Our bank and retail customers count presorted notes by hand or on worn machines, and they want a new desktop banknote counter for the teller's counter.
We would like a design for the following needs.

1. **Volume and price:** 30,000 a year, in the middle of the market. Cost matters, but not ahead of a right count.
2. **Notes:** 120 x 62 mm to 160 x 82 mm, 0.1 mm thick when new and up to 0.12 mm when used.
3. **Speed:** at least 800 notes a minute, also at the largest size.
4. **Loading and output:** it takes a bank bundle of 100 notes in one go. It delivers at least 150 notes as one standing stack at the teller's side.
5. **Checks:** it must notice doubles, half notes, paper that glows under ultraviolet light and missing magnetic ink, and stop.
6. **Operation:** the teller sets batches, adding and checks on the machine, and reads the count while seated.
7. **Size:** at most 290 mm wide, 320 mm deep and 190 mm high when put away, without its mains lead.
8. **Mass:** at most 6 kg.
9. **Carrying:** with one hand, with at least 25 mm of finger room. The grip must stand a pull of 150 N.
10. **Mains:** 230 V through a standard IEC C13 lead, fused and with a protective earth. Dropped staples and coins must not reach mains parts.
11. **Connections:** two RJ11 sockets, for a customer display and for service.
12. **Surroundings:** indoors, 10 to 35 °C. Notes shed dust, which must not upset the count.
13. **Making:** we have, or buy from regular suppliers, casting, machining, sheet metal work, plastics and rubber moulding, springs, finishing, circuit board assembly and catalogue parts.

## Design

## What 800 notes a minute asks

Fed nose to tail with the long edge leading, 82 mm notes need 800 x 0.082 / 60 = 1.09 m/s. Each one must then be separated, given a gap, read and stopped. The shortest note is 62 mm, so no two nips may stand further apart than that.

| Choice | Alternative | Why it loses |
|---|---|---|
| Long edge leads | Short edge leads | 160 mm notes need 2.13 m/s |
| Hopper behind, pocket in front | Hopper above pocket | 82 + 38 + 82 mm for notes, feed roller and notes makes 202 mm, over the 190 allowed |
| Friction feed against a rubber pad | Suction feed | Adds a pump and valves that must cycle every 75 ms |
| Two roller speeds make the gap | Stop the feed for each note | 13 starts a second, so a clutch or servo |
| Handle that sinks into the top | Fixed bar | 157 mm ridge + 25 mm finger room + 10 mm bar makes 192 mm |

Notes therefore start at the rear, run forward under a display tilted 29°, and end at the teller.

## Letting one note through

Six treaded tyres, 38 mm across, drag the nearest note over a rubber pad. The tyres must grip better than the pad, and the pad better than note on note. A steel finger sheet covers the pad until 3 mm before the nip, so that the last note also slides in.

The gate is nominally 0.1 mm. The pad sits on a steel carrier that turns on a rod. Spring and thumb screw act in one line, 44 mm below that rod, and the pad's lever is 40.4 mm. One turn of the M3 screw moves the pad 0.5 x 40.4 / 44 = 0.46 mm. The spring is estimated at 5.4 N, still to be tested. A wad of notes can push the pad away.

## Making a gap to count

One toothed belt drives both roller shafts from a 2,000 rpm motor with a 20-tooth pulley.

- **Feed:** 60 teeth give 667 rpm, and π x 0.038 x 667 / 60 = 1.33 m/s. That is 970 of the largest notes a minute.
- **Exit:** 28 teeth and 36 mm tyres give 2.69 m/s, 2.03 times as fast.

The nips are about 60 mm apart. The counting beams lie 26.5 mm before the exit nip. A note leaving the feed tyres runs 33.5 mm to the beams and gains 33.5 x (1 - 1/2.03) = 17 mm on the next one.

Two sprung counter rollers press the note on the outer exit tyres. Six middle tyres hold it on the magnetic head.

## Reading a dusty note

Four infrared beams stand in one line across the path. The inner two, 58 mm apart, count, and also compare the note's two sides and its density. Half a 160 mm note is 80 mm wide, and in the middle it covers both. The outer two, 115 mm apart, tell it from a whole one. Any three of the four beams span at least 86.5 mm, so a half covers two at most. Between the hopper's ribs a whole note reaches at least 120 - 85 = 35 mm past the middle on either side, so it covers the inner two, and being longer than 115 mm it covers an outer one as well. The machine must stop at a note that covers fewer than three; the software for that isn't in the model yet. The beams' sensors lie under glass, 0.1 mm below the path, which passing notes are meant to wipe. Under the middle pane, an ultraviolet lamp and its sensor lean 20° toward one spot on the note. A magnet ahead of the head magnetises the ink. The head stands 0.05 mm under the tyres, half a note, so every note rubs it. One moulded bar holds all of this in register, except the four infrared lamps, which sit in a bridge above the path.

## Catching it at 2.7 m/s

A note thrown straight at the stop would bounce. Two 83 mm wheels with 16 curved vanes take it into a slot and carry it down at a rim speed of π x 0.083 x 100 / 60 = 0.43 m/s. They offer 16 x 100 = 1,600 slots a minute. The deck strips the notes out as the vanes dive through it. The pocket is about 30 mm deep, and 150 used notes need 18 mm.

## A handle that disappears

The bar lies in a trough and lifts 43 mm, which leaves 32 mm above the ridge. Runners slide in slots of the side plates. Under 150 N the bar bows and pulls its legs inward, by an estimated 4 mm, which is all that the runners reach past the plates' inner faces. Each runner therefore ends in a claw that rises behind its plate.

## Frame and mains

Two 1.5 mm steel side plates carry both roller shafts, so in each plate one stroke of the die can set the distance between the bearing holes, and the frame can be earthed. A moulded chassis would be lighter, but would need metal added for earth. The 6 kg limit allows steel. A bent steel roof covers the power supply and inlet.

## Materials and processes at 30,000 a year

| Pieces | Material and process | What it asks of the shape |
|---|---|---|
| Side covers, apron, deck, hopper plate | ABS V0, injection moulded | 2.5 mm main walls, draft, slides for side holes |
| Top cover, pod bottom, note stop, sensor bar, lamp bridge | ABS, injection moulded | One main draw direction, cored bosses, slides for side holes |
| Handle | PA6-GF30, injection moulded | Channel open to the rear |
| Stacker wheels, cores, pulleys, spacers, counter rollers, encoder disc | Acetal, injection moulded | Drawn along the axis |
| Side plates, base, rear panel, note guide | DC01, stamped and painted | Tapped collars, bare earth points |
| Pad carrier, mains shield, motor bracket | DX51D galvanised, stamped | Bends clear of holes |
| Finger sheet, roller leaves; static strips | 301 spring steel; 304 stainless | Blanked, and formed where bent |
| Shafts, pivot rod | 11SMnPb30, turned and nickelled | Clip grooves; milled flats on the shafts |
| Tyres; pad | Natural rubber, moulded; EPDM, die-cut | Tyres ground on the finished shaft |
| Gate spring; head springs | Spring steel; 304 stainless, coiled | Plain compression coils |
| Overlay; boards | PET film, formed; FR4 | Hollow key caps; room at screws |

Bought in are both motors, the belt, flanged 8 x 16 x 5 mm bearings, the 24 V 50 W supply, the fused inlet, LCD, switches, head, optics and fasteners.

## Putting it together

1. Build up rollers, sensor bar with guide, hopper, top cover and stacker drive as groups.
2. Fit the supply and stacker drive to the base, then add the left plate.
3. Hang the mains shield, guide, apron, deck, lamp bridge, hopper, rollers and top on that plate.
4. Slide the right plate over the journals and fit the clips.
5. Add the gate screw, pulleys, belt and control board, then the rear panel and side covers.
6. Set the gate and head with test notes.

## Check against the brief

| Need | Verdict |
|---|---|
| Volume, price | Processes suit 30,000 a year; not costed |
| Note sizes | Met for room: at least 170 mm between the hopper's ribs, nips 60 mm apart; a 120 mm note laid to one side is to be tested, and needs sliding guides. Used notes, 0.12 mm thick, must push the 0.1 mm gate open: to be tried with both new and used ones |
| 800 a minute | Met by speed: 970 at 82 mm; slip to be tested |
| 100 in, 150 out | Met by room: 12 mm in a hopper over 40 mm wide at the top cover's lower edge, 18 mm in a pocket of about 30 mm; stacking to be tested |
| Doubles, halves, UV, magnetic | Sensors provided; to be tested. A whole note covers at least three of the four beams, a half at most two |
| Operation | Seven keys and an LCD provided; software for batches, adding and checks to be worked out, legibility to be tested from a seat |
| Size | Met: 260 x 291 x 170 mm, over thumb screw and note stop, within 290 x 320 x 190 mm |
| Mass | Met: 5.1 kg of the 6 allowed, before the missing steel wall and sliding guides are added |
| Carrying | Finger room met, 32 mm against 25; 150 N to be tested, at an estimated 50 MPa in the bar |
| Mains | C14 inlet, fuse and earth studs: met in layout. Staples not met yet: the roof stops a straight fall, but is open toward the motor, where a staple can slide in. A steel wall must close that side before release; the way of the leads past it and the supply's cooling behind it are to be worked out. Staples and safety are then to be tested |
| Two RJ11 sockets | Met: both in the rear panel, one for the customer display and one for service |
| Dust, 10 to 35 °C | To be tested; if dust stays on the sunk glass, the panes must be set higher |

The model doesn't yet have the steel wall that closes the roof's open side, the hopper's sliding guides or the software.

These weak spots I accept, except the missing guides and the tyre grinding, which stay open:

- The note path doesn't open. A jam is drawn out by hand with the gate screwed back.
- The hopper has no sliding guides. A 120 mm note against one rib misses one counter roller and may skew. Guides that centre such notes must be added before release.
- An even gate depends on grinding the tyres true within 0.03 mm. The brief lists no rubber grinding, so a supplier must be found for it.
- The wheel vanes are 1 mm thick and can be hurt by a knock.
- The shafts' journals are masked from the nickel. Plating all over, on smaller journals, would be simpler.

design.py (build123d, millimetres) builds the pieces and their assembly, and ends with product, the parts list, where each made piece names the folder of its shop programs. Its other words: bodies: what moves as one, the first standing still; joins: how the copies of a body hold; joints: a tree, each at 0 in the pose drawn; holds_by: the pair that keeps a setting, or hand, or load; stops: copies that meet at the end of a range; couples: gears, screws, belts and cables; followers: pushed along until they touch; springs: their two ends; cables: drawn only; order: each copy with the way it comes from, and how far; show: about six seconds of the product at work; comes_out: pulls right out; flexes: a piece that bends as the hinge; in_place: wound, tied or threaded where it sits; yearly: how many are made in a year; spec: the ratings, loads, sizes and flows of such a product. Part 1 of 3:

FILE: design.py
"""Desktop banknote counter: rear hopper, friction feed, two vaned stacker wheels, LCD panel."""
from functools import cache
from math import copysign, cos, pi, radians, sin, tan

from build123d import *


SIDES, FLIP = (-1, 1), Rot(180, 0, 0)
LOW, HIGH = (Align.CENTER, Align.CENTER, Align.MIN), (Align.CENTER, Align.CENTER, Align.MAX)


def step(start, length, angle):
    return start[0] + length * cos(radians(angle)), start[1] + length * sin(radians(angle))


def seen(frame, y, z):
    """Where a point of a tilted frame lies in the side view."""
    return tuple((frame * Pos(0, y, z)).position)[1:]


# Walls and holes. Outlines are corners (y, z, radius), seen from the right.
WALL, SHEET, BASE_T, BEND_R, DRAFT, PLAY = 2.5, 1.5, 2, 1.2, 1, 0.2
TAP, COLLAR, CLEAR, PILOT, PILOT_DEPTH = 3, 1.3, 3.4, 2.3, 9  # the highest collar that the sheet gives: 2.8 of thread outholds an M3 screw
SINK_D, SINK_HOLE, SUNK_HEAD = 6, 3.8, 5.5  # the heads lie 0.25 under the note path
WIDTH, INSIDE, FOOT_H = 260, 94, 6
OUTSIDE, HALF, FLOOR = INSIDE + SHEET, INSIDE - 0.5, FOOT_H + BASE_T
GUIDE = Pos(0, -12, 80.5) * Rot(5, 0, 0)  # top of the note guide, at its front edge
FRONT = Pos(0, -135, 47.5) * Rot(8.5, 0, 0)  # top of the apron
POD_TILT = 29
POD = Pos(0, -42.5, 146) * Rot(POD_TILT, 0, 0)  # face of the display pod

# Side covers
COVER = [(-129.5, FOOT_H), (139.5, FOOT_H, 4), (139.5, 144, 12), (98, 156, 130), (35, 157, 1200), (-18, 155, 78),
         (-50, 142, 3), (-48, 114, 5), (-66.5, 75.5, 10), (-100, 64.5, 200), (-135.5, 48.5)]
COVER_TAPER, TOE_SWEEP, TOE_R, COVER_EDGE = 1.3, 3.5, 10, 2
BULGE_AT, BULGE_R = (50, 70), (1700, 620)
CREASE_FROM, SHOULDER_Z, SHOULDER_RISE, SHOULDER_IN, SILL_Z, SILL_RISE, SILL_IN = -30, 111, 19, 3.5, 22, 12, 7
COVER_SCREWS = [(-106, 45), (-36.5, 118.5)]
EAR_Z, EAR_W, EAR_T = (36, 118), 12, 2.3  # ears lap the rear panel and are screwed from behind

# Top cover, panel and handle
TROUGH_Z, HANDLE_Y, HANDLE_DEEP, HANDLE_HALF, HANDLE_H, HANDLE_LEG = 146, 39, 14, 88, 10, 7
SCOOP, SCOOP_R = 3.5, 170
HOOK_Z, HOOK_H, LIFT, HANDLE_PLAY, HANDLE_KNEE = 100.5, 6, 43, 0.4, 2  # raised, the bar stands 32 clear of the ridge
RUNNER_X, RUNNER_Y, RUNNER_Z, RUNNER_PLAY = (91, 98), 49, 88, 0.3  # a runner on each hook reaches down behind the lamp bridge
CLAW_X, CLAW_H, CLAW_LEAD = OUTSIDE + 0.5, 3, 0.6  # raised, a claw on each runner stands behind the side plate, so that the bowing bar can't draw it out
GRIP, GRIP_R, BAR_WALL, LEG_WALL = 3, 40, 3, 2.2  # a fingertip goes under a lip in the scoop
FINGER_WELL, WELL_HALF = [(9.75, 175), (31, 141, 3), (50, 141, 1), (50, 175)], 14
SKIRT = [(90, 110), (62, 157, 1.5)]
TOP = [(-70, 110), SKIRT[0], (90 - 28 * (TROUGH_Z - 110) / 47, TROUGH_Z), (38.5, TROUGH_Z, 1), (34, 152.5, 3), (12, 155.5, 100), (-22, 153.5, 70), (-70, 131)]
RIDGE = [(54.5, 110), *SKIRT, (54.5, 157, 1.5)]
POD_SIDE = [(-70, 110), (70, 110), (*seen(POD, 55, 0), 12), seen(POD, -30, 0)]
TOP_RIM = [(-75, 128), (95, 137)]
POD_HALF, POD_LEAN, POD_EDGE, RIDGE_HALF, LIP_Y, LIP_R, DIP_R, DIP = 90, 18, 4.5, 90, -58.5, 510, 85, 3
TOP_LUGS = [(-20, 144), (20, 146)]
FILM, FILM_HALF, FILM_H, FILM_BOW, KEY_RISE = 0.26, 76.5, 41, 6.5, 0.4
LCD_AT, LCD_VIEW, LCD_SIZE, LCD_PINS, LCD_PITCH = (-38, 20.5), (54.5, 27), (60, 32), 10, 2.54
KEY, START_W, KEY_R, KEY_HOLE = 12, 14, 1.5, 9
KEY_FREE = 1  # the film lies hollow so far round each key
KEYS = [*((15.5 + 17.5 * k, v) for v in (28, 12.5) for k in range(3)), (66.5, 22)]
KEY_WIDTHS = [*[KEY] * 6, START_W]
PCB, PANEL_DEPTH, PANEL_SIZE, PANEL_AT = 1.6, 9.15, (156, 46), (0, 20.5)
PANEL_SCREWS = [(x, v) for x in (-73, 1, 66) for v in (2.5, 38.5)]
PANEL_PLUG = (-22, 20.5)
LID_SCREWS, LID_Z, LID_T, LID_REAR = [PANEL_SCREWS[k] for k in (0, 3, 4)], 129, 2, 19  # the pod's bottom
DEFLECTOR, DEFLECTOR_L = Pos(0, -16, LID_Z) * Rot(POD_TILT, 0, 0), 21.5  # ends 2 from the exit tyres

# Apron, note stop and deck
BOW, BOW_R, LEDGE, POCKET, SHELF = 6, 740, 9, 23.5, 32
STOP = [(68, -3), (50, 45.5, 7), (24, 47, 4), (16, 6, 5), (-16, 6, 5), (-24, 47, 4), (-50, 45.5, 7), (-68, -3)]
STOP_BACK = [(LEDGE - 0.5, 0), (-0.5, 47)]
STOP_SCREWS, GATE_MARK = [(side * 45, 2.4) for side in SIDES], 0.8
APRON_LUGS, DECK_LUG = [(16, -POCKET - 8.5), (27, -POCKET - 8.5)], (37, -POCKET - 6)
DECK = [seen(GUIDE, -0.8, -0.8), (-66.5, 73.5, 14), (*seen(FRONT, 41.5, -POCKET), 5), seen(FRONT, LEDGE + 1, -POCKET)]
LAND = [DECK[0], (-68, 73.33, 14), (*seen(FRONT, 40, -POCKET), 3), seen(FRONT, 28, -POCKET)]
SLOT_X, SLOT_Y, STRIP_X, STRIP_T, LAND_X = (17.5, 32.5), (-90, -3.7), (34, 47.5), 0.5, 50
STRIP, TAB_W = [seen(GUIDE, STRIP_T - 0.8, -11), (*seen(GUIDE, STRIP_T - 0.8, -0.79), STRIP_T), *LAND[1:]], 4.8
DECK_SCREWS, JOGGLE = [(side * 85, -7.5) for side in SIDES], 7.5
POCKET_EYE = Pos(0, *seen(FRONT, 37.5, -POCKET - 9.5)) * Rot(5, 0, 0)

# Note path
FEED, FEED_D, EXIT_D, NIP_Y, NIP_Z = (65, 113), 38, 36, 27, 0.7
EXIT = seen(GUIDE, NIP_Y, NIP_Z + EXIT_D / 2)
CORE_D, CORE_L, SPACER_L, BEAD, TREADS = 29, 10.8, 7.2, 0.5, 48
CORE_FIT, SPLINES, SPLINE_H, SPLINE_W = 0.09, 6, 1, 1.5  # the cores are pressed on their shafts
PIP_X, PIP_D = 10, 2.2  # a pip on the core's web takes the mould's gate, clear of spacers, clips and the next core
TYRE_BORE, TYRE_W = 28.2, 7
STACK = 4 * CORE_L + SPACER_L
FEED_X = [(k - 2.5) * (CORE_L + SPACER_L) for k in range(6)]
EXIT_X = [FEED_X[0], *((k - 2.5) * CORE_L for k in range(6)), FEED_X[-1]]
IDLER_X, IDLER_D, AXLE_D, AXLE_L, LEAF_T, LEAF_ANGLE, LEAF_ROOT = FEED_X[-1], 14, 4, 16, 0.4, 20, 52
IDLER_Z, IDLER_BEARING, FORK_GAP = NIP_Z + 0.15 - IDLER_D / 2, (9, 4), TYRE_W + 1  # ball bearing 684
GUIDE_FRONT, GUIDE_L, BEAM_Y, HEAD_L, HEAD_W, HEAD_H = 0.6, 84, 53.5, 60, 14, 8
HEAD_TOP, HEAD_FOOT, HEAD_GIVE, HEAD_PINS = NIP_Z - 0.05, -2 - HEAD_H, 1, (-15, -12)  # half a note under the tyres, so that each note wipes it
HEAD_SPRINGS, HEAD_SPRING_D, HEAD_SPRING_WIRE, HEAD_SPRING_L = [(side * 22, NIP_Y) for side in SIDES], 4, 0.35, 6
NEST_Z = HEAD_FOOT - HEAD_SPRING_L
HEAD_SCREW = GUIDE * Pos(0, NIP_Y, NEST_Z - 2) * FLIP  # draws the head down on its springs, +-0.4; it is set through a hole in the base
BAR_SCREWS = [(0, 13), (-IDLER_X, 59), (IDLER_X, 59)]
MAGNET_Y, MAGNET, MAGNET_SKIN, MAGNET_RIM = 41, (HEAD_L, 5, 3), 1, 1.5  # as long as the head, and clear of the steel
SIDE_BEAM, SIDE_GLASS = 57.5, (7, 9, SHEET)  # a whole note covers at least three of the four beams, a half at most two
BEAMS, BEAM_DEPTH, GLASS, SUNK = [(side * x, BEAM_Y) for x in (29, SIDE_BEAM) for side in SIDES], 8, (66, 9, SHEET), 0.1  # notes wipe the glass, which lies 0.1 under their path
PANES = [(0, GLASS), *((side * SIDE_BEAM, SIDE_GLASS) for side in SIDES)]
UV_TILT, UV_REACH, UV_WELL = 20, 15, (16.8, 6.6)  # lamp and sensor lean toward one spot on the note
EYE_SEATS = [*(Pos(*at, -SHEET - BEAM_DEPTH) for at in BEAMS), *(Pos(0, BEAM_Y) * Rot(0, -side * UV_TILT, 0) * Pos(0, 0, -UV_REACH) for side in SIDES)]
EYE_D, EYE_SEAT, EYE_GRIP, EYE_TUBE, BRIDGE_Z, BRIDGE_TOP, BRIDGE_W = 5, 5.1, 3, 8, 3, 11.5, 15
GUIDE_SCREWS = [seen(GUIDE, y, -10) for y in (14, 74)]
GATE, PAD_ANGLE, PAD_T, PAD_HALF, PAD_AHEAD, PAD_BEHIND, PAD_STEP = 0.1, 25, 2, 52, 6, 6, 0.5
FINGER_T, FINGER_W, FINGER_TIP, FINGER_ROOT, FINGER_SEAT = 0.15, 8, -2, 3, 16  # along the pad from the nip: notes slide on steel until the tyres have them
PAD = Pos(0, *step(FEED, FEED_D / 2 + GATE, PAD_ANGLE - 90)) * Rot(PAD_ANGLE, 0, 0)
HOPPER = [(134.5, 162), (123.5, 158, 9), (119.5, 136.5, 14), (*seen(PAD, 22, PAD_STEP), 25), seen(PAD, PAD_BEHIND, PAD_STEP)]
HOPPER_HALF, HOPPER_CORNER = 89.5, 11
HOPPER_HEEL = seen(PAD, PAD_BEHIND + 1.8, -PAD_T)  # a flat for the mould's gate
PIVOT, ROD_D, HOPPER_SCREWS, HOPPER_EYE = (110, 112), 5, [(119, 122), (104.5, 106)], (120, 123)
NOTE_HALF, NOTE_RIB = 85, [(80, 98.6), (93, 104), (113, 127), (96.5, 126.5, 3), (80, 108, 3)]  # ribs keep the bundle near the middle
CARRIER_Z, CARRIER_HALF, RAMP_HALF, GATE_AT = 99, 87.2, 58, (116, 68)
CARRIER_CHEEK = [(99, 90), (113, 90), (113, 103, 1), (124, 117, 4), (124, 129, 3), (117.6, 129, 3), (99, 106.8, 2)]
WHEEL, WHEEL_X, WHEEL_D, WHEEL_W, WHEEL_HUB, VANES, VANE_T = (-51.5, 54), 25, 83, 12, 14, 16, 1
VANE = [(18, 0), (24.5, -62), (32, -115), (WHEEL_D / 2 - VANE_T / 2, -143)]  # radius and angle

GATE_SCREW_L, GATE_PITCH, GATE_NUT, GATE_KNOB, SPRING_D, SPRING_WIRE = 30, 0.5, 6, 16, 7.5, 0.7  # a turn moves the pad 0.46

# Shafts and drive
SHAFT_D, SHAFT_FLAT, JOURNAL_D, JOURNAL_FLAT, MOTOR_SHAFT, MOTOR_FLAT = 10, 4.2, 8, 3.2, 6, 2.5
BEARING_D, BEARING_SEAT, BEARING_W, BEARING_LIP, JOURNAL_FIT = 16, 15.99, 5, 1.1, JOURNAL_D - 0.01  # the journals are g6, and slide into their bearings
SHOULDER_X, PULLEY_X, PULLEY_L, FLANGE, SHAFT_END = 91.3, 99, 10.5, 1.5, 112.5
CLIPS = {8: (16, 1), 6: (12, 0.7), 5: (11, 0.7), 4: (9, 0.7)}  # DIN 6799 by groove: outside, thickness
BEARING_CLIP, PULLEY_CLIP, STACK_CLIP, WHEEL_CLIP, ROD_CLIP = OUTSIDE + BEARING_LIP + 0.3, PULLEY_X + PULLEY_L + 0.2, STACK + 0.4, WHEEL_X + WHEEL_HUB / 2 + 0.2, OUTSIDE + 0.3
BELT_PITCH, BELT_W, PITCH_LINE, TOOTH_R, MOTOR_TEETH, FEED_TEETH, EXIT_TEETH = 3, 6, 0.38, 0.28, 20, 60, 28  # HTD 3M
MOTOR, MOTOR_D, MOTOR_L, MOTOR_HOLES = (55, 38.9), 52, 84, 19
GEAR_X, GEAR_OFF, GEAR_RING, GEAR_BACK = -54, 7, 31, 54.8
GEAR_SCREWS = [step((WHEEL[0], WHEEL[1] - GEAR_OFF), GEAR_RING / 2, a) for a in (30, 150, 210, 330)]
SPINDLE, SOCKET_DEPTH, GRUB_X = (GEAR_X + 7, WHEEL_CLIP + 4), 15, GEAR_X + 15  # the gear motor alone carries the stacker shaft
BRACKET_SCREWS = [(GEAR_X - 10, WHEEL[0] + side * 13) for side in SIDES]
DISC_D, DISC_SLOTS, FORK, FORK_EARS = 44, 20, (FEED[0] + 23, FEED[1]), 9

# Frame and electrics
BACK, BACK_TOP = 136.5, 150
BASE_SCREWS = [(y, 17) for y in (-72, 0, 111)]
FEET = [(side * 78, y) for side in SIDES for y in (-108, 120)]
REAR = Location(Plane((0, BACK + SHEET, 0), (-1, 0, 0), (0, 1, 0)))  # outside of the rear panel
REAR_SCREWS, EAR_SCREWS = ([(side * 86.5, z) for side in SIDES for z in heights] for heights in ((52, 102), EAR_Z))
SHIELD_Z, SHIELD_FRONT, SHIELD_CORNER, SHIELD_BACK = 58, -6.5, (-4, 83), BACK - 0.5
SHIELD_SCREWS = [(-1, (10, 49.5)), (-1, (85, 49.5)), (1, (110, 49.5))]
INLET, INLET_CUT, PORTS, PORT_CUT = REAR * Pos(-40, 40) * Rot(0, 0, 90), (27.5, 47.5), [(30, 75), (58, 75)], (15.4, 13.4)
SUPPLY, SUPPLY_SIZE = Pos(-45, 45, FLOOR) * Rot(0, 0, 90), (99, 82, 30)
SUPPLY_HOLES = [(x, y) for x in (-37, 37) for y in (-31, 31)]  # a screw may enter 2 deep at most
EARTH, REAR_EARTH, WASHER_T = (15, 118), (5, 45), 0.5
LUG_D, LUG_T, SLEEVE_D, SLEEVE, SLEEVE_Z = 8, 0.75, 4.3, (7, 17), 2.3  # red ring terminal: it crimps the two earth wires of 0.75 mm2 that meet at a stud
CONTROL, CONTROL_SIZE, STANDOFF = (42, 58), (120, 62), 8
CONTROL_SCREWS = [(u, v) for u in (-55, 55) for v in (-26, 26)]
PLUGS = {"supply": (9, -25), "feed motor": (24, -25), "stacker motor": (39, -25), "hopper": (-43, -26), "pocket": (-32, -26), "head": (-52, -15), "uv": (-52, 15),
         "beams": (-52, 0), "update": (-43.5, 26), "display": (-29.5, 26), "encoder": (-18, 26), "lamps": (-5, 26), "panel": (11, 26),
         "side beams": (-19, -26), "side lamps": (23, 26)}
GROMMETS, GROMMET_D = [(116, 70), (26, 128), (116, 40)], 18  # sensors; panel and lamps; supply and motor
FRAME_SCREWS = [*BASE_SCREWS, *GUIDE_SCREWS]
LUG_SCREWS = [*(seen(FRONT, *at) for at in (*APRON_LUGS, DECK_LUG)), *TOP_LUGS]


def outline(corners):
    face = Face(Wire.make_polygon([c[:2] for c in corners]))
    for c in corners:
        if len(c) > 2 and c[2]:
            face = face.fillet_2d(c[2], [face.vertices().sort_by_distance(c[:2])[0]])
    return face


def shifted(corners, d, closed=True):
    """The corners moved d to the left of their run: inward, on a closed outline."""
    spots, out = [Vector(c[:2]) for c in corners], []
    for k, (spot, c) in enumerate(zip(spots, corners)):
        a, b = (spot - spots[k - 1]).normalized(), (spots[(k + 1) % len(spots)] - spot).normalized()
        if not closed and k in (0, len(spots) - 1):
            a = b = a if k else b
        spot += Vector(-a.Y - b.Y, a.X + b.X) * (d / (1 + a.dot(b)))
        out.append((spot.X, spot.Y, max(c[2] - d * copysign(1, a.cross(b).Z), 0.4) if len(c) > 2 and c[2] else 0))
    return out


def band(corners, t):
    """The section of a wall t thick to the left of a run of corners."""
    return [*corners, *shifted(corners, t, closed=False)[::-1]]


def prism(corners, start, end, plane=Plane.YZ):
    return Solid.extrude(plane.offset(start) * outline(corners), plane.z_dir * (end - start))


def drafted(corners, start, end, plane=Plane.XY, angle=DRAFT):
    """A prism that narrows from start to end."""
    far = shifted(corners, abs(end - start) * tan(radians(angle)))
    return Solid.make_loft([(plane.offset(at) * outline(c)).outer_wire() for at, c in ((start, corners), (end, far))], ruled=True)


def oblong(x0, x1, y0, y1, r=0):
    (x0, x1), (y0, y1) = sorted((x0, x1)), sorted((y0, y1))
    return [(x0, y0, r), (x1, y0, r), (x1, y1, r), (x0, y1, r)]


def turned(corners):
    """A body of revolution about z, from corners (radius, z)."""
    return Solid.revolve(Plane.XZ * outline(corners), 360, Axis.Z)


def rod(d, start, end):
    return Solid.make_cylinder(d / 2, abs(end - start), Plane.XY.offset(min(start, end)))


def post(d, start, end):
    """A round boss along z, d across at its end, with draft."""
    return turned([(0, start), (d / 2 + abs(end - start) * tan(radians(DRAFT)), start), (d / 2, end), (0, end)])


def flatted(d, flat, start, end):
    """A round with a flat at +y, along z."""
    return rod(d, start, end) - prism(oblong(-d, d, flat, d), start, end, Plane.XY)


def across(side, x, at):
    """A place on the line across the machine through at = (y, z); its z points to that side, its y up."""
    return Location(Plane((x, *at), (0, side, 0), (side, 0, 0)))


def outward(side, x, at):
    return across(side, side * x, at)


def rearward(at):
    """A place in the middle of the machine whose z points to the rear."""
    return Location(Plane((0, *at), (-1, 0, 0), (0, 1, 0)))


def pilots(spots):
    """Holes for tapping screws in both ends of a cross member."""
    return [outward(side, INSIDE - PILOT_DEPTH, at) * rod(PILOT, 0, PILOT_DEPTH + 5) for side in SIDES for at in spots]


def tap(places, t):
    """Draws a tapped collar in sheet t thick at each place, whose z points the way that the screw goes in."""
    add([place * rod(TAP + t, t / 2, t + COLLAR) for place in places])
    add([place * rod(TAP, 0, t + COLLAR) for place in places], mode=Mode.SUBTRACT)


@cache
def lug(height, reach=10.5):
    """A boss for a screw along x that hangs from a wall above it."""
    with BuildPart() as part:
        add(drafted(oblong(-reach, reach, -2.9, 2.9), -2.9, height, angle=-DRAFT))
        fillet(part.edges().group_by(Axis.Z)[0].sort_by(SortBy.LENGTH)[-2:], 2.5)
    return part.part


# Housing

def bulge(y, z):
    return WIDTH / 2 - sum((v - at) ** 2 / (2 * r) for v, at, r in zip((y, z), BULGE_AT, BULGE_R))


def flank(y, t):
    """A section of the cover's side: a barrel with a sill and a shoulder that fade out toward the front."""
    fade = (max(y - CREASE_FROM, 0) / (COVER[1][0] - CREASE_FROM)) ** 1.2
    sill, top = SILL_Z + SILL_RISE * fade, SHOULDER_Z + 3 + SHOULDER_RISE * fade
    runs = [(0, sill - 10, SILL_IN), (sill, SHOULDER_Z, 0), (top, 165, SHOULDER_IN)]
    arcs = [[Vector(bulge(y, z) - depth * fade - t, y, z) for z in (a, (a + b) / 2, b)] for a, b, depth in runs]
    back = [arcs[2][2], Vector(80, y, 165), Vector(80, y, 0), arcs[0][0]]
    return Wire([Edge.make_three_point_arc(*arcs[0]), Edge.make_line(arcs[0][2], arcs[1][0]), Edge.make_three_point_arc(*arcs[1]),
                 Edge.make_line(arcs[1][2], arcs[2][0]), Edge.make_three_point_arc(*arcs[2]), *map(Edge.make_line, back, back[1:])])


def cover_body(t):
    near = shifted(COVER, t)
    far = [(y + TOE_SWEEP * (y < -120), z, c[2]) for (y, z, _), c in zip(shifted(COVER, t + COVER_TAPER), near)]
    arc = [Vector(bulge(BULGE_AT[0], z) - t, BULGE_AT[0], z) for z in (0, 80, 165)]
    back = [arc[2], Vector(60, BULGE_AT[0], 165), Vector(60, BULGE_AT[0], 0), arc[0]]
    axis = Axis((WIDTH / 2 - BULGE_R[0], BULGE_AT[0], 0), (0, 0, 1))
    with BuildPart() as part:
        add(Solid.make_loft([(Plane.YZ.offset(x) * outline(c)).outer_wire() for x, c in ((INSIDE, near), (WIDTH / 2 + 2, far))], ruled=True))
        add(Solid.revolve(Face(Wire([Edge.make_three_point_arc(*arc), *map(Edge.make_line, back, back[1:])])).rotate(axis, -8), 14, axis), mode=Mode.INTERSECT)
        fillet(part.edges().sort_by_distance((WIDTH / 2, -130, 27))[0], TOE_R - t)
        if not t:
            boxes = [(edge, edge.bounding_box()) for edge in part.edges()]
            fillet([edge for edge, b in boxes if (b.min.X > 100 or b.max.X > 100 and b.max.Y < -125) and not (b.max.Y < -110 and b.size.Z > 25)], COVER_EDGE)
        add(Solid.make_loft([flank(y, t - 0.3) for y in range(-150, 151, 50)]), mode=Mode.INTERSECT)
    return part.part


def ear_holes(side):
    return [REAR * Pos(u, z) * rod(CLEAR, -0.5, 10) for u, z in EAR_SCREWS if side * u < 0]

@cache
def make_right_cover():
    bosses = [outward(1, 0, at) * post(7, WIDTH / 2, OUTSIDE) for at in COVER_SCREWS]
    with BuildPart() as part:
        add(cover_body(0))
        add(cover_body(WALL).cut(*bosses), mode=Mode.SUBTRACT)
        for at in COVER_SCREWS:
            deep = bulge(*at) - WALL
            add(outward(1, 0, at) * turned([(0, OUTSIDE), (1.45, OUTSIDE), (1.22, deep), (0, deep)]), mode=Mode.SUBTRACT)
        for z in EAR_Z:
            ear = oblong(BACK + SHEET, BACK + SHEET + EAR_T, z - EAR_W / 2, z + EAR_W / 2, 0.6)
            add([drafted(ear, INSIDE, INSIDE - EAR_W, Plane.YZ, 0.5), drafted(ear, INSIDE, INSIDE + EAR_W / 2, Plane.YZ)])
        add(ear_holes(1), mode=Mode.SUBTRACT)
    return part.part


def make_left_cover():
    return make_right_cover().mirror(Plane.YZ)

def hump(side_view, half, lean, t, edge):
    """A raised part of the top cover, whose ends lean in."""
    foot, head = (half - t / cos(radians(lean)) - (z - 153) * tan(radians(lean)) for z in (100, 180))
    with BuildPart() as part:
        add(prism(shifted(side_view, t), -120, 120))
        add(prism([(-foot, 100), (foot, 100), (head, 180), (-head, 180)], -100, 100, Plane.XZ), mode=Mode.INTERSECT)
        if edge > t:
            fillet([e for e in part.edges() if abs(e.center().X) > 70 and e.bounding_box().max.Z > 141], edge - t)
    return part.part


def top_body(t):
    """All that lies t or more under the skin of the top cover."""
    with BuildPart() as part:
        add(hump(RIDGE, RIDGE_HALF, 8, t, 0))
        add(Pos(0, 0, RIDGE[-1][1] - DIP + DIP_R) * Solid.make_cylinder(DIP_R + t, 100, Plane.XZ.offset(-100)), mode=Mode.SUBTRACT)
        add(prism(shifted(TOP, t), -INSIDE, INSIDE))
        add(hump(POD_SIDE, POD_HALF, POD_LEAN, t, POD_EDGE))
        flare = [(WELL_HALF - 6, 131), (WELL_HALF + 24, 181), (-WELL_HALF - 24, 181), (6 - WELL_HALF, 131)]
        add(prism(shifted(FINGER_WELL, -t), -50, 50) & prism(shifted(flare, -t), -100, 100, Plane.XZ), mode=Mode.SUBTRACT)
        add(Pos(0, LIP_Y + LIP_R) * rod(2 * (LIP_R - t), 100, 200) & prism(oblong(-100, 100, 100, 200), -INSIDE, INSIDE), mode=Mode.INTERSECT)
    return part.part


def leg_notches():
    inner = HANDLE_HALF - HANDLE_LEG - HANDLE_PLAY
    notch = [(inner, 135), (100, 135), (100, TROUGH_Z + 3), (inner - 3, TROUGH_Z + 3), (inner - 3, TROUGH_Z + 1.3), (inner, TROUGH_Z - 1.2)]
    return [prism([(side * x, z) for x, z in notch], -HANDLE_Y - HANDLE_DEEP - HANDLE_PLAY, HANDLE_PLAY - HANDLE_Y, Plane.XZ) for side in SIDES]


def make_top_cover():
    lugs = [Pos(side * INSIDE, *at) * Rot(POD_TILT, 0, 0) * lug(25) for side in SIDES for at in TOP_LUGS]
    bosses = [POD * Pos(*at) * post(5.8, 0, -PANEL_DEPTH) for at in PANEL_SCREWS]
    with BuildPart() as part:
        add(top_body(0))
        add(top_body(WALL).cut(*lugs, *bosses), mode=Mode.SUBTRACT)
        add(prism([*TOP_RIM, (95, 90), (-75, 90)], -100, 100), mode=Mode.SUBTRACT)
        with BuildSketch(Plane(POD)):
            with Locations(LCD_AT):
                RectangleRounded(LCD_SIZE[0] + 3 * PLAY, LCD_SIZE[1] + 3 * PLAY, 0.5)
            with Locations(KEYS):
                Circle(KEY_HOLE / 2)
        extrude(amount=-WALL - 0.5, mode=Mode.SUBTRACT)
        with BuildSketch(Plane(POD)):
            for at, wide in zip(KEYS, KEY_WIDTHS):
                with Locations(at):
                    RectangleRounded(wide + 2 * KEY_FREE, KEY + 2 * KEY_FREE, KEY_R + KEY_FREE)
        extrude(amount=-KEY_RISE, mode=Mode.SUBTRACT)
        add([POD * Pos(*at) * rod(PILOT, -PANEL_DEPTH, -2) for at in PANEL_SCREWS], mode=Mode.SUBTRACT)
        add([*pilots(TOP_LUGS), *leg_notches()], mode=Mode.SUBTRACT)
    return part.part


def key_caps(z):
    return [Pos(*at) * drafted(oblong(-w / 2, w / 2, -KEY / 2, KEY / 2, KEY_R), z, z + KEY_RISE, angle=45) for at, w in zip(KEYS, KEY_WIDTHS)]


def make_overlay():
    """Film with seven embossed keys; each takes about 1.5 N to bend, on top of its switch's 1 N."""
    with BuildPart() as part:
        with BuildSketch() as film:
            with BuildLine():
                Polyline((FILM_HALF, 0), (FILM_HALF, FILM_H), (-FILM_HALF, FILM_H), (-FILM_HALF, 0))
                ThreePointArc((-FILM_HALF, 0), (0, -FILM_BOW), (FILM_HALF, 0))
            make_face()
            fillet(film.vertices(), 0.5)
            with Locations(LCD_AT):
                RectangleRounded(*LCD_VIEW, 1.5, mode=Mode.SUBTRACT)
        extrude(amount=FILM)
        add(key_caps(FILM))
        add(key_caps(0), mode=Mode.SUBTRACT)
    return part.part


def lid_cups(d, depth):
    return [POD * Pos(*at) * post(d, -50, -PANEL_DEPTH - PCB - depth) for at in LID_SCREWS]


def make_pod_bottom():
    """Shuts in the display board and its leads; the blade turns stray notes away from the exit tyres."""
    half = [(HALF, -70), (HALF, 8, 3), (70, LID_REAR, 3)]
    with BuildPart() as part:
        add(prism([*half, *((-x, *rest) for x, *rest in half[::-1])], LID_Z, LID_Z + LID_T, Plane.XY))
        add(Pos(0, LIP_Y + LIP_R) * rod(2 * (LIP_R - WALL - 0.3), 100, 200), mode=Mode.INTERSECT)
        add(lid_cups(10, 0))
        split(bisect_by=Plane.XY.offset(LID_Z))
        add(lid_cups(6.4, LID_T), mode=Mode.SUBTRACT)
        add([POD * Pos(*at) * rod(3.2, -20, 0) for at in LID_SCREWS], mode=Mode.SUBTRACT)
        add(DEFLECTOR * drafted(oblong(-POD_HALF, POD_HALF, -1, 1, 0.6), 1.2, -DEFLECTOR_L, angle=0.6))
    return part.part


def handle_outline(leg, bar):
    """The handle from behind, so far inside its legs and its bar."""
    inner, outer, foot, edge = HANDLE_HALF - HANDLE_LEG + leg, HANDLE_HALF - leg, HOOK_Z + HOOK_H - leg, 0.5 if leg else 1.5
    shoulder = INSIDE - HANDLE_PLAY - leg
    half = [(inner, TROUGH_Z + bar, HANDLE_KNEE + leg), (inner, HOOK_Z + leg, edge), (shoulder, HOOK_Z + leg, 0.5), (shoulder, foot, 0.5), (outer, foot, 1.5 + leg),
            (outer, TROUGH_Z + HANDLE_H - bar, edge)]
    return [*half, *((-x, z, r) for x, z, r in half[::-1])]


def runner_outline(side):
    """A runner from behind, with the claw at its tip."""
    (heel, tip), top = RUNNER_X, HOOK_Z + HOOK_H
    corners = [(heel, RUNNER_Z), (tip, RUNNER_Z), (tip, top + CLAW_H), (CLAW_X + CLAW_LEAD, top + CLAW_H), (CLAW_X, top), (heel, top)]
    return [(side * x, z, 0.5) for x, z in corners[::side]]


def make_handle():
    """A channel, open to the rear. Its runners slide in slots of the side plates, and the hooks' shoulders between the plates."""
    top, rear = TROUGH_Z + HANDLE_H, -HANDLE_Y - HANDLE_DEEP
    scoop = lambda depth, r, t, high: Pos(0, HANDLE_Y + depth - r) * rod(2 * (r + t), TROUGH_Z - 1, high)
    cuts = lambda t: [scoop(SCOOP, SCOOP_R, t, top + 1), scoop(SCOOP + GRIP, GRIP_R, t, top - BAR_WALL + t)]
    pockets = lambda t: [drafted(oblong(side * (RUNNER_X[0] + t), side * (RUNNER_X[1] - t), RUNNER_Z + t, HOOK_Z + HOOK_H - t, 0.5), rear, -RUNNER_Y - t, Plane.XZ, 0.6) for side in SIDES]
    with BuildPart() as part:
        add(drafted(handle_outline(0, 0), rear, -HANDLE_Y, Plane.XZ, 0.6))
        add([drafted(runner_outline(side), rear, -RUNNER_Y, Plane.XZ, 0.6) for side in SIDES])
        add([*cuts(0), *pockets(LEG_WALL)], mode=Mode.SUBTRACT)
        add(drafted(handle_outline(LEG_WALL, BAR_WALL), rear, -HANDLE_Y - WALL, Plane.XZ, 0.6).cut(*cuts(WALL)), mode=Mode.SUBTRACT)
    return part.part


def bowed(t):
    """All that lies t or more behind the apron's bowed front."""
    return Pos(0, BOW_R - BOW) * turned([(0, -60), (BOW_R - t + 0.75, -60), (BOW_R - t - 0.75, 60), (0, 60)])


APRON = [(SHELF, -POCKET - WALL), (LEDGE + 0.4, -POCKET - WALL, 0.5), (LEDGE, 0, 1), (-20, 0)]


def apron_body(t):
    with BuildPart() as part:
        add(prism([*shifted(APRON, t, closed=False), (-20, -55), (SHELF, -55)], -INSIDE, INSIDE))
        add(bowed(t), mode=Mode.INTERSECT)
        if not t:
            fillet(part.edges().sort_by_distance((0, -BOW - 1, 1))[0], 1.2)
    return part.part


def make_apron():
    lugs = [Pos(side * INSIDE, *at) * lug(6) for side in SIDES for at in APRON_LUGS]
    with BuildPart() as part:
        add(apron_body(0))
        add(apron_body(WALL).cut(*lugs), mode=Mode.SUBTRACT)
        add(FRONT.inverse() * prism(oblong(-160, -80, -20, FOOT_H), -100, 100), mode=Mode.SUBTRACT)
        add([Pos(*at) * rod(3.2, -WALL, 0) for at in STOP_SCREWS], mode=Mode.SUBTRACT)
        add(prism(oblong(-4, 4, LEDGE - 4, LEDGE + 1, 0.5), -GATE_MARK, 0, Plane.XY), mode=Mode.SUBTRACT)  # clears the note stop's gate mark
        add(pilots(APRON_LUGS), mode=Mode.SUBTRACT)
    return part.part


def stop_back():
    (y0, z0), (y1, z1) = STOP_BACK
    return prism([(2 * y0 - y1, 2 * z0 - z1), (40, -50), (40, 100), (2 * y1 - y0, 2 * z1 - z0)], -100, 100)


def make_note_stop():
    """A shell with two ears, open to the rear; the notes lean on its rim."""
    room = [(x, max(z, WALL), r) for x, z, r in shifted(STOP, 2.2)]
    lugs = [Location(Plane((x, y, 0), (0, 0, 1), (0, -1, 0))) * lug(8, 10) for x, y in STOP_SCREWS]
    with BuildPart() as part:
        add(drafted(STOP, -LEDGE, BOW, Plane.XZ))
        add(bowed(1.4), mode=Mode.INTERSECT)
        fillet([e for e in part.faces().sort_by_distance((35, -BOW, 20))[0].edges() if e.center().Z > 0], 1.2)
        add((drafted(room, -LEDGE, BOW, Plane.XZ) & bowed(1.4 + 2.2)).cut(*lugs), mode=Mode.SUBTRACT)
        add(stop_back(), mode=Mode.SUBTRACT)
        split(bisect_by=Plane.XY)
        add([Pos(*at) * rod(PILOT, 0, 8) for at in STOP_SCREWS], mode=Mode.SUBTRACT)
    return part.part


def screw_wells(t):
    """The deck's two sunk corners, t larger all round."""
    return [GUIDE * drafted(oblong(x - 5.5 - t, x + 5.5 + t, y - 5.5 - t, y + 12, 1.5 + t), 1, WALL - JOGGLE - t) for x, y in DECK_SCREWS]


def under(corners, t):
    """The side view of all that lies t or more under a run of corners."""
    run = shifted(corners, t, closed=False)
    return [*run, (run[-1][0], 0), (run[0][0], 0)]


def make_deck():
    lands = [prism(band(LAND, WALL), side * (SLOT_X[0] + 1.5), side * LAND_X) for side in SIDES]
    with BuildPart() as part:
        add(prism(band(DECK, WALL), -INSIDE, INSIDE))
        add(lands)
        add([well & prism(under(DECK, 1), -INSIDE, INSIDE) for well in screw_wells(2.2)])
        add(screw_wells(0), mode=Mode.SUBTRACT)
        add([GUIDE * prism(oblong(-1.5, 5, -12, 2), side * 74, side * 100) for side in SIDES], mode=Mode.SUBTRACT)
        add([GUIDE * Pos(*at) * rod(CLEAR, -12, 0) for at in DECK_SCREWS], mode=Mode.SUBTRACT)
        add([GUIDE * drafted(oblong(side * SLOT_X[0], side * SLOT_X[1], *SLOT_Y, 1), 2, -50, angle=0.6) for side in SIDES], mode=Mode.SUBTRACT)
        add([Pos(side * INSIDE, *seen(FRONT, *DECK_LUG)) * Rot(5, 0, 0) * lug(4.8) & prism(oblong(-150, 0, 0, 50), -INSIDE, INSIDE) for side in SIDES])
        add(POCKET_EYE * post(EYE_TUBE, 8.3, 0))
        add(POCKET_EYE * rod(EYE_SEAT, 0, 14), mode=Mode.SUBTRACT)
        add(pilots([seen(FRONT, *DECK_LUG)]), mode=Mode.SUBTRACT)
    return part.part


def make_strip():
    """Drains static: an earth lead pushes onto the tab behind the deck."""
    half = (STRIP_X[1] - STRIP_X[0]) / 2
    with BuildPart() as part:
        add(prism(band(STRIP, -STRIP_T), -half, half))
        add([GUIDE * prism(oblong(side * TAB_W / 2, side * 2 * half, -15, -3.5, 0.5), -2, 2, Plane.XZ) for side in SIDES], mode=Mode.SUBTRACT)
    return part.part


def make_hopper_plate():
    """Rides on the pad carrier, and bears none of the gate's load."""
    run = shifted(HOPPER, 1, closed=False)
    behind = prism([*run, (run[-1][0], 60), (140, 60), (140, 164)], -100, 100)
    cheek = prism([(86, 100), (117, 101, 5), (125, 124, 4), (123, 142), (86, 142)], -100, 100)
    with BuildPart() as part:
        add(prism(band(HOPPER, WALL), -HOPPER_HALF, HOPPER_HALF))
        add(PAD * prism(oblong(0, FINGER_SEAT, 0, 2), -100, 100), mode=Mode.SUBTRACT)  # notes step down onto the finger sheet
        for side in SIDES:
            add(prism([(side * HOPPER_HALF, 75), (side * HOPPER_HALF, 130), (side * (HOPPER_HALF - 1.9), 130), (side * (HOPPER_HALF - 2.4), 75)], 90, 150, Plane.XY) & cheek & behind)
            add(outward(side, 0, PIVOT) * post(8.5, HOPPER_HALF, HALF))
            add(drafted(oblong(side * NOTE_HALF, side * (NOTE_HALF + 2.2), 90, 135), -114, -79, Plane.XZ, 0.6) & prism(NOTE_RIB, -100, 100))
        add(rearward(HOPPER_EYE) * post(EYE_TUBE, -18, 0) & behind)
        add(rearward(HOPPER_EYE) * turned([(0, -20), (EYE_SEAT / 2, -20), (EYE_SEAT / 2 + 0.2, 0), (0, 0)]), mode=Mode.SUBTRACT)
        add([outward(side, HOPPER_HALF, at) * rod(d, -WALL, 10) for side in SIDES for d, at in ((ROD_D + PLAY, PIVOT), *((CLEAR, at) for at in HOPPER_SCREWS))], mode=Mode.SUBTRACT)
        split(bisect_by=Plane.XY.offset(HOPPER_HEEL[1]))
        fillet([e for e in part.edges() if e.center().Z > HOPPER[0][1] - WALL and e.length < 1.1 * WALL and e.geom_type == GeomType.LINE], HOPPER_CORNER)
    return part.part


def make_pad_carrier():
    """Turns on the pivot rod. Spring and screw act in one line on its tail, so that it stands free of load until a note comes."""
    outer, toe, (y, z) = BEND_R + SHEET, seen(PAD, -PAD_AHEAD, -PAD_T), GATE_AT
    knee = (toe[0] + (CARRIER_Z - toe[1]) / tan(radians(PAD_ANGLE)), CARRIER_Z, outer)
    half = [(8, z - 7, 4), (24, CARRIER_Z - 10, 3), (RAMP_HALF, CARRIER_Z - 10), (RAMP_HALF, CARRIER_Z + 1)]
    tail = prism([*half, *((-x, *rest) for x, *rest in half[::-1])], -y - 1, -PIVOT[0], Plane.XZ)
    with BuildPart() as part:
        add(prism(band([(y, z - 8), (y, CARRIER_Z, outer), knee, toe], SHEET), -RAMP_HALF, RAMP_HALF))
        add(prism(oblong(PIVOT[0], y + 1, 0, CARRIER_Z), -100, 100) - tail, mode=Mode.SUBTRACT)
        add(prism(oblong(3 - CARRIER_HALF, CARRIER_HALF - 3, knee[0] + 2, CARRIER_CHEEK[1][0]), CARRIER_Z - SHEET, CARRIER_Z, Plane.XY))
        for side in SIDES:
            angle = band([(side * RAMP_HALF, CARRIER_Z - SHEET), (side * CARRIER_HALF, CARRIER_Z - SHEET, outer), (side * CARRIER_HALF, 135)], side * SHEET)
            add(prism(angle, -130, -90, Plane.XZ) & prism(CARRIER_CHEEK, -100, 100))
        add([across(1, 0, PIVOT) * rod(ROD_D + 0.1, -100, 100), rearward(GATE_AT) * rod(GATE_NUT, -SHEET, 0)], mode=Mode.SUBTRACT)
        tap([across(-side, side * CARRIER_HALF, at) for side in SIDES for at in HOPPER_SCREWS], SHEET)
    return part.part


def make_finger_sheet():
    """Five fingers pass the nip between the feed tyres."""
    with BuildPart() as part:
        with BuildSketch() as blank:
            add(outline(oblong(-PAD_HALF, PAD_HALF, FINGER_ROOT, FINGER_SEAT - PLAY)))
            with Locations((0, (FINGER_ROOT + FINGER_TIP) / 2)), GridLocations(CORE_L + SPACER_L, 0, len(FEED_X) - 1, 1):
                Rectangle(FINGER_W, FINGER_ROOT - FINGER_TIP)
            fillet(blank.vertices(), 1)
        extrude(amount=FINGER_T)
    return part.part

# Steel frame

def side_plate(side):
    edge = [(min(y, BACK - 4), *rest) for y, *rest in shifted([(*COVER[0], 6), *COVER[1:-1], (*COVER[-1], 6)], WALL + 0.6)]
    flange = band([(side * OUTSIDE, BACK - 4), (side * OUTSIDE, BACK, BEND_R + SHEET), (side * (INSIDE - 14), BACK)], side * SHEET)
    holes = [(CLEAR, FRAME_SCREWS + LUG_SCREWS + [at for hand, at in SHIELD_SCREWS if hand == side]), (3.8, COVER_SCREWS), (BEARING_SEAT, [FEED, EXIT]), (ROD_D + 0.1, [PIVOT])]
    if side < 0:
        holes += [(40, [(WHEEL[0], WHEEL[1] - GEAR_OFF)]), (GROMMET_D, GROMMETS), (4.2, standoff_spots())]
    with BuildPart() as part:
        with BuildSketch(Plane.YZ.offset(side * INSIDE)):
            add(outline(edge))
            for d, spots in holes:
                with Locations(spots):
                    Circle(d / 2, mode=Mode.SUBTRACT)
            add(outline(oblong(RUNNER_Y - RUNNER_PLAY, HANDLE_Y + HANDLE_DEEP + RUNNER_PLAY, RUNNER_Z - 0.5, HOOK_Z + HOOK_H + LIFT, 0.5)), mode=Mode.SUBTRACT)
            with Locations(Pos(*seen(GUIDE, BEAM_Y, BRIDGE_TOP - 1)) * Rot(0, 0, 5)):
                RectangleRounded(10 + 2 * PLAY, 2 + 2 * PLAY, 0.4, mode=Mode.SUBTRACT)  # takes the lamp bridge
            if side > 0:  # the motor slides down to tighten the belt
                for offset, d in ((0, 17), (-MOTOR_HOLES, 4.5), (MOTOR_HOLES, 4.5)):
                    with Locations((MOTOR[0] + offset, MOTOR[1] + 1)):
                        SlotCenterToCenter(5, d, 90, mode=Mode.SUBTRACT)
        extrude(amount=side * SHEET)
        add(prism(flange, 26, 128, Plane.XY))
        tap([REAR * Pos(u, z, -SHEET) * FLIP for u, z in REAR_SCREWS + EAR_SCREWS if side * u < 0] + [across(1, -OUTSIDE, at) for at in fork_spots() if side < 0], SHEET)
    return part.part

def standoff_spots():
    return [(CONTROL[0] - u, CONTROL[1] + v) for u, v in CONTROL_SCREWS]


def fork_spots():
    return [(FORK[0], FORK[1] + side * FORK_EARS) for side in SIDES]


def make_left_plate():
    return side_plate(-1)


def make_right_plate():
    return side_plate(1)


def supply_spots():
    return [tuple((SUPPLY * Pos(*at)).position)[:2] for at in SUPPLY_HOLES]


def make_base():
    outer, key_hole = BEND_R + BASE_T, Axis(HEAD_SCREW).intersect(Plane.XY.offset(FLOOR)).Y
    trough = band([(-INSIDE, 24), (-INSIDE, FOOT_H, outer), (INSIDE, FOOT_H, outer), (INSIDE, 24)], BASE_T)
    with BuildPart() as part:
        add(prism(oblong(5 - INSIDE, INSIDE - 5, -125, BACK - 0.5, 3), FOOT_H, FLOOR, Plane.XY))
        add([prism(trough, -start, -end, Plane.XZ) for start, end in ((-84, 12), (98, 124))])
        with BuildSketch(Plane.XY.offset(FOOT_H)):
            for d, spots in ((4, [EARTH, (0, key_hole)]), (CLEAR, supply_spots() + BRACKET_SCREWS)):
                with Locations(spots):
                    Circle(d / 2)
            with Locations((50, MOTOR[0])), GridLocations(8, 0, 7, 1):
                SlotOverall(40, 3, 90)  # air inlet
        extrude(amount=BASE_T, mode=Mode.SUBTRACT)
        tap([Pos(*at, FOOT_H) for at in FEET] + [across(-side, side * INSIDE, at) for side in SIDES for at in BASE_SCREWS], BASE_T)
    return part.part


def make_rear_panel():
    half = [(HALF, FOOT_H, 2), (HALF, 138, 3), (70, BACK_TOP, 5)]
    with BuildPart() as part:
        with BuildSketch():
            add(outline([*half, *((-x, z, r) for x, z, r in half[::-1])]))
            for d, spots in ((CLEAR, REAR_SCREWS + EAR_SCREWS), (GATE_KNOB + 2, [(0, GATE_AT[1])]), (4, [REAR_EARTH])):
                with Locations(spots):
                    Circle(d / 2, mode=Mode.SUBTRACT)
            with Locations(REAR.inverse() * INLET):
                RectangleRounded(*INLET_CUT, 1, mode=Mode.SUBTRACT)
            with Locations(PORTS):
                RectangleRounded(*PORT_CUT, 0.5, mode=Mode.SUBTRACT)
            with Locations((-45, 88)), GridLocations(7, 0, 8, 1):
                SlotOverall(32, 3, 90, mode=Mode.SUBTRACT)  # air outlet
        extrude(amount=-SHEET)
    return part.part


def magnet_room(t, r):
    x, y = MAGNET[0] / 2 + t, MAGNET[1] / 2 + t
    return oblong(-x, x, MAGNET_Y - y, MAGNET_Y + y, r)


def make_note_guide():
    start, outer = 4.5, BEND_R + SHEET
    with BuildPart() as part:
        add(prism(band([(INSIDE, -16), (INSIDE, 0, outer), (-INSIDE, 0, outer), (-INSIDE, -16)], SHEET), -GUIDE_L, -start, Plane.XZ))
        add(prism(oblong(-77, 77, GUIDE_FRONT, start + 2, 1), -SHEET, 0, Plane.XY))
        for x, y in DECK_SCREWS:  # fingers that carry the deck
            add(prism(band([(start, 0), (0, 0, outer), (0, -JOGGLE, BEND_R), (y - 5, -JOGGLE)], SHEET), x - 5, x + 5))
        with BuildSketch():
            with Locations((0, NIP_Y)):
                RectangleRounded(HEAD_L + 2, HEAD_W - 2, 1)
                with GridLocations(2 * IDLER_X, 0, 2, 1):
                    RectangleRounded(TYRE_W + 2, IDLER_D + 1, 1)
            add(outline(magnet_room(MAGNET_RIM + 0.3, 1)))
            for x, pane in PANES:
                with Locations((x, BEAM_Y)):
                    RectangleRounded(pane[0] + 1, pane[1] + 1, 0.75)
            with Locations(BAR_SCREWS):
                Circle(SINK_HOLE / 2)
        extrude(amount=-SHEET, mode=Mode.SUBTRACT)
        add([Pos(*at) * turned([(0, 0), (0, -SINK_D / 2), (SINK_D / 2, 0)]) for at in BAR_SCREWS], mode=Mode.SUBTRACT)
        tap([Pos(*at, -JOGGLE) * FLIP for at in DECK_SCREWS] + [GUIDE.inverse() * across(-side, side * INSIDE, at) for side in SIDES for at in GUIDE_SCREWS], SHEET)
    return part.part


def make_mains_shield():
    """An earthed roof over supply and inlet, against staples, coins and fire. The gate screw bears on its tab."""
    outer, low, side_x, front, (x, y), tab = BEND_R + SHEET, SHIELD_Z - 15, INSIDE - 3, SHIELD_FRONT + 3, SHIELD_CORNER, 12
    back = [(side_x, SHIELD_BACK - 2), (79, SHIELD_BACK - 2), (79, SHIELD_BACK), (tab + 2, SHIELD_BACK), (tab + 2, SHIELD_BACK - 4)]
    with BuildPart() as part:
        add(prism([(-side_x, front), (x, front), (x, y, 3), (side_x, y), *back, *((-u, v) for u, v in back[::-1])], SHIELD_Z - SHEET, SHIELD_Z, Plane.XY))
        for side, start, end in ((-1, front, 101), (1, y, SHIELD_BACK - 5)):
            add(prism(band([(side * INSIDE, low), (side * INSIDE, SHIELD_Z, outer), (side * (side_x - 3), SHIELD_Z)], side * SHEET), -end, -start, Plane.XZ))
        add(prism(band([(front + 3, SHIELD_Z), (SHIELD_FRONT, SHIELD_Z, outer), (SHIELD_FRONT, FLOOR + SUPPLY_SIZE[2])], SHEET), 3 - side_x, x))
        add(prism(band([(SHIELD_BACK - 6, SHIELD_Z - SHEET), (SHIELD_BACK, SHIELD_Z - SHEET, outer), (SHIELD_BACK, GATE_AT[1] + 11)], SHEET), -tab, tab))
        with BuildSketch(Plane.XZ.offset(-SHIELD_BACK)), Locations((0, GATE_AT[1] + 0.6)):
            SlotOverall(5.2, CLEAR, 90)
        extrude(amount=SHEET, mode=Mode.SUBTRACT)
        tap([across(-side, side * INSIDE, at) for side, at in SHIELD_SCREWS], SHEET)
    return part.part


def make_motor_bracket():
    angle = band([(GEAR_X - 17, FLOOR), (GEAR_X + SHEET, FLOOR, BEND_R + SHEET), (GEAR_X + SHEET, WHEEL[1] + 11)], SHEET)
    with BuildPart() as part:
        add(prism(angle, -WHEEL[0] - 19, -WHEEL[0] + 19, Plane.XZ))
        fillet(part.edges().filter_by(Axis.X).group_by(Axis.Z)[-1], 6)
        add([across(1, GEAR_X, at) * rod(d, 0, SHEET) for d, at in ((12.3, WHEEL), *((CLEAR, at) for at in GEAR_SCREWS))], mode=Mode.SUBTRACT)
        tap([Pos(*at, FLOOR) for at in BRACKET_SCREWS], SHEET)
    return part.part


# Note path

def make_roller_leaf():
    """Presses a counter roller on its exit tyre with 8 N; the forked end is curled 0.1 under the axle's size, and grips it."""
    top, curl = -SHEET, AXLE_D / 2 - 0.05
    touch = step((NIP_Y, IDLER_Z), curl, LEAF_ANGLE - 90)
    knee = (touch[0] + (top - touch[1]) / tan(radians(LEAF_ANGLE)), top, 3)
    turns, tail = [LEAF_ANGLE - 90 - a for a in (0, 135, 270)], step((NIP_Y, IDLER_Z), curl, LEAF_ANGLE)
    with BuildPart() as part:
        with BuildSketch(Plane.YZ):
            add(outline(band([(BAR_SCREWS[1][1] + 5, top), knee, touch], LEAF_T)))
            with BuildLine():
                arcs = [ThreePointArc([step((NIP_Y, IDLER_Z), r, a) for a in turns]) for r in (curl, curl + LEAF_T)]
                for end in (0, 1):
                    Line(arcs[0] @ end, arcs[1] @ end)
            make_face()
            add(outline(band([tail, step(tail, 0.6, LEAF_ANGLE - 90)], LEAF_T)))
        extrude(amount=AXLE_L / 2, both=True)
        add(Pos(0, *touch) * Rot(LEAF_ANGLE, 0, 0) * prism(oblong(-FORK_GAP / 2, FORK_GAP / 2, -5, IDLER_D / 2 + 1.5, 1), -5, 5, Plane.XY), mode=Mode.SUBTRACT)
        add(Pos(0, BAR_SCREWS[1][1]) * rod(3.2, -5, 0), mode=Mode.SUBTRACT)
    return part.part


def make_counter_roller():
    """A ball bearing is pressed in to the shoulder; pressed on the axle too, it keeps this in its fork."""
    r, seat, shoulder = IDLER_D / 2, IDLER_BEARING[0] / 2 - 0.04, -IDLER_BEARING[1] / 2
    with BuildPart() as part:
        add(turned([(seat - 0.6, -TYRE_W / 2), (r, -TYRE_W / 2, 0.5), (r, TYRE_W / 2, 0.5), (seat + 0.2, TYRE_W / 2), (seat, -shoulder), (seat, shoulder), (seat - 0.6, shoulder)]))
    return part.part


def eye_seat():
    """Aims a 5 mm optical part, which is glued in, and opens out toward its lens."""
    return turned([(0, 0), (EYE_SEAT / 2, 0), (EYE_SEAT / 2, EYE_GRIP), (EYE_SEAT / 2 + 0.1, 9), (0, 9)])


def uv_well(t):
    x, y = UV_WELL[0] / 2 + t, UV_WELL[1] / 2 + t
    return oblong(-x, x, BEAM_Y - y, BEAM_Y + y, y - 0.4)


def uv_vee(reach):
    """All that lies above the two faces that stand square to lamp and sensor, so far from their spot."""
    keel = (0, -reach / cos(radians(UV_TILT)))
    x, z = step(keel, 16, UV_TILT)
    return prism([keel, (x, z), (x, 0), (-x, 0), (-x, z)], -BEAM_Y - 10, 10 - BEAM_Y, Plane.XZ)


def make_sensor_bar():
    """Guides the magnetic head, holds the magnet, six optical parts and their glass, and clamps the leaves to the guide."""
    top, ear, wide = -SHEET, IDLER_X + AXLE_L / 2 + PLAY, SIDE_BEAM + 5  # the ears reach forward beside the leaves
    plan = [(35, 9, 3), (35, LEAF_ROOT, 1), (ear, LEAF_ROOT, 0), (ear, BEAM_Y - 5.5, 1), (wide, BEAM_Y - 5.5, 2), (wide, 66, 2)]
    nest = oblong(-HEAD_L / 2 - PLAY, HEAD_L / 2 + PLAY, NIP_Y - HEAD_W / 2 - PLAY, NIP_Y + HEAD_W / 2 + PLAY, 0.4)
    with BuildPart() as part:
        add(prism([*plan, *((-x, y, r) for x, y, r in plan[::-1])], top - 2.2, top, Plane.XY))
        add(drafted(shifted(nest, -2), top - 1, NEST_Z - 2, angle=0.6))
        add([Pos(*at) * post(6, top - 1, -10) for at in BAR_SCREWS])
        add([drafted(oblong(x - 0.9, x + 0.9, 52.5, 65.5, 0.4), top - 1, -9) for x in (-IDLER_X, IDLER_X)])  # ribs take the leaves' load
        add([Pos(*at) * post(EYE_TUBE, top - 1, top - BEAM_DEPTH) for at in BEAMS])
        add(drafted(uv_well(2), top - 1, -UV_REACH - 2) & uv_vee(UV_REACH))
        add(drafted(uv_well(0), top, -UV_REACH - 2, angle=0.6) & uv_vee(UV_REACH - 2), mode=Mode.SUBTRACT)
        add(prism(magnet_room(MAGNET_RIM, 1), top, -SUNK, Plane.XY))
        add(prism(magnet_room(0.1, 0), -10, -SUNK - MAGNET_SKIN, Plane.XY), mode=Mode.SUBTRACT)
        add(drafted(nest, top, NEST_Z, angle=0.6), mode=Mode.SUBTRACT)
        add([Pos(*at) * post(2.8, NEST_Z, HEAD_FOOT - HEAD_GIVE) for at in HEAD_SPRINGS])
        add([Pos(x, NIP_Y) * rod(d, NEST_Z - 2, NEST_Z) for x, d in ((0, CLEAR), (sum(HEAD_PINS) / 2, 7))], mode=Mode.SUBTRACT)
        add([Pos(*at) * post(PILOT - 0.15, top, -10) for at in BAR_SCREWS], mode=Mode.SUBTRACT)
        add([*(place * eye_seat() for place in EYE_SEATS[:4]), *(place * rod(EYE_SEAT, -1, 2.5) for place in EYE_SEATS[4:])], mode=Mode.SUBTRACT)
        for x, pane in PANES:
            add(Pos(x, BEAM_Y, top) * Box(pane[0] + PLAY, pane[1] + PLAY, SUNK, align=HIGH, mode=Mode.PRIVATE), mode=Mode.SUBTRACT)
        add([Pos(x, 0) * prism(oblong(-AXLE_L / 2 - 0.1, AXLE_L / 2 + 0.1, 50, 70), top - LEAF_T, top, Plane.XY) for x in (-IDLER_X, IDLER_X)], mode=Mode.SUBTRACT)
    return part.part


def bridge_room(t):
    return drafted(oblong(t - HALF, HALF - t, BEAM_Y - BRIDGE_W / 2 + t, BEAM_Y + BRIDGE_W / 2 - t), BRIDGE_TOP, BRIDGE_Z + t)
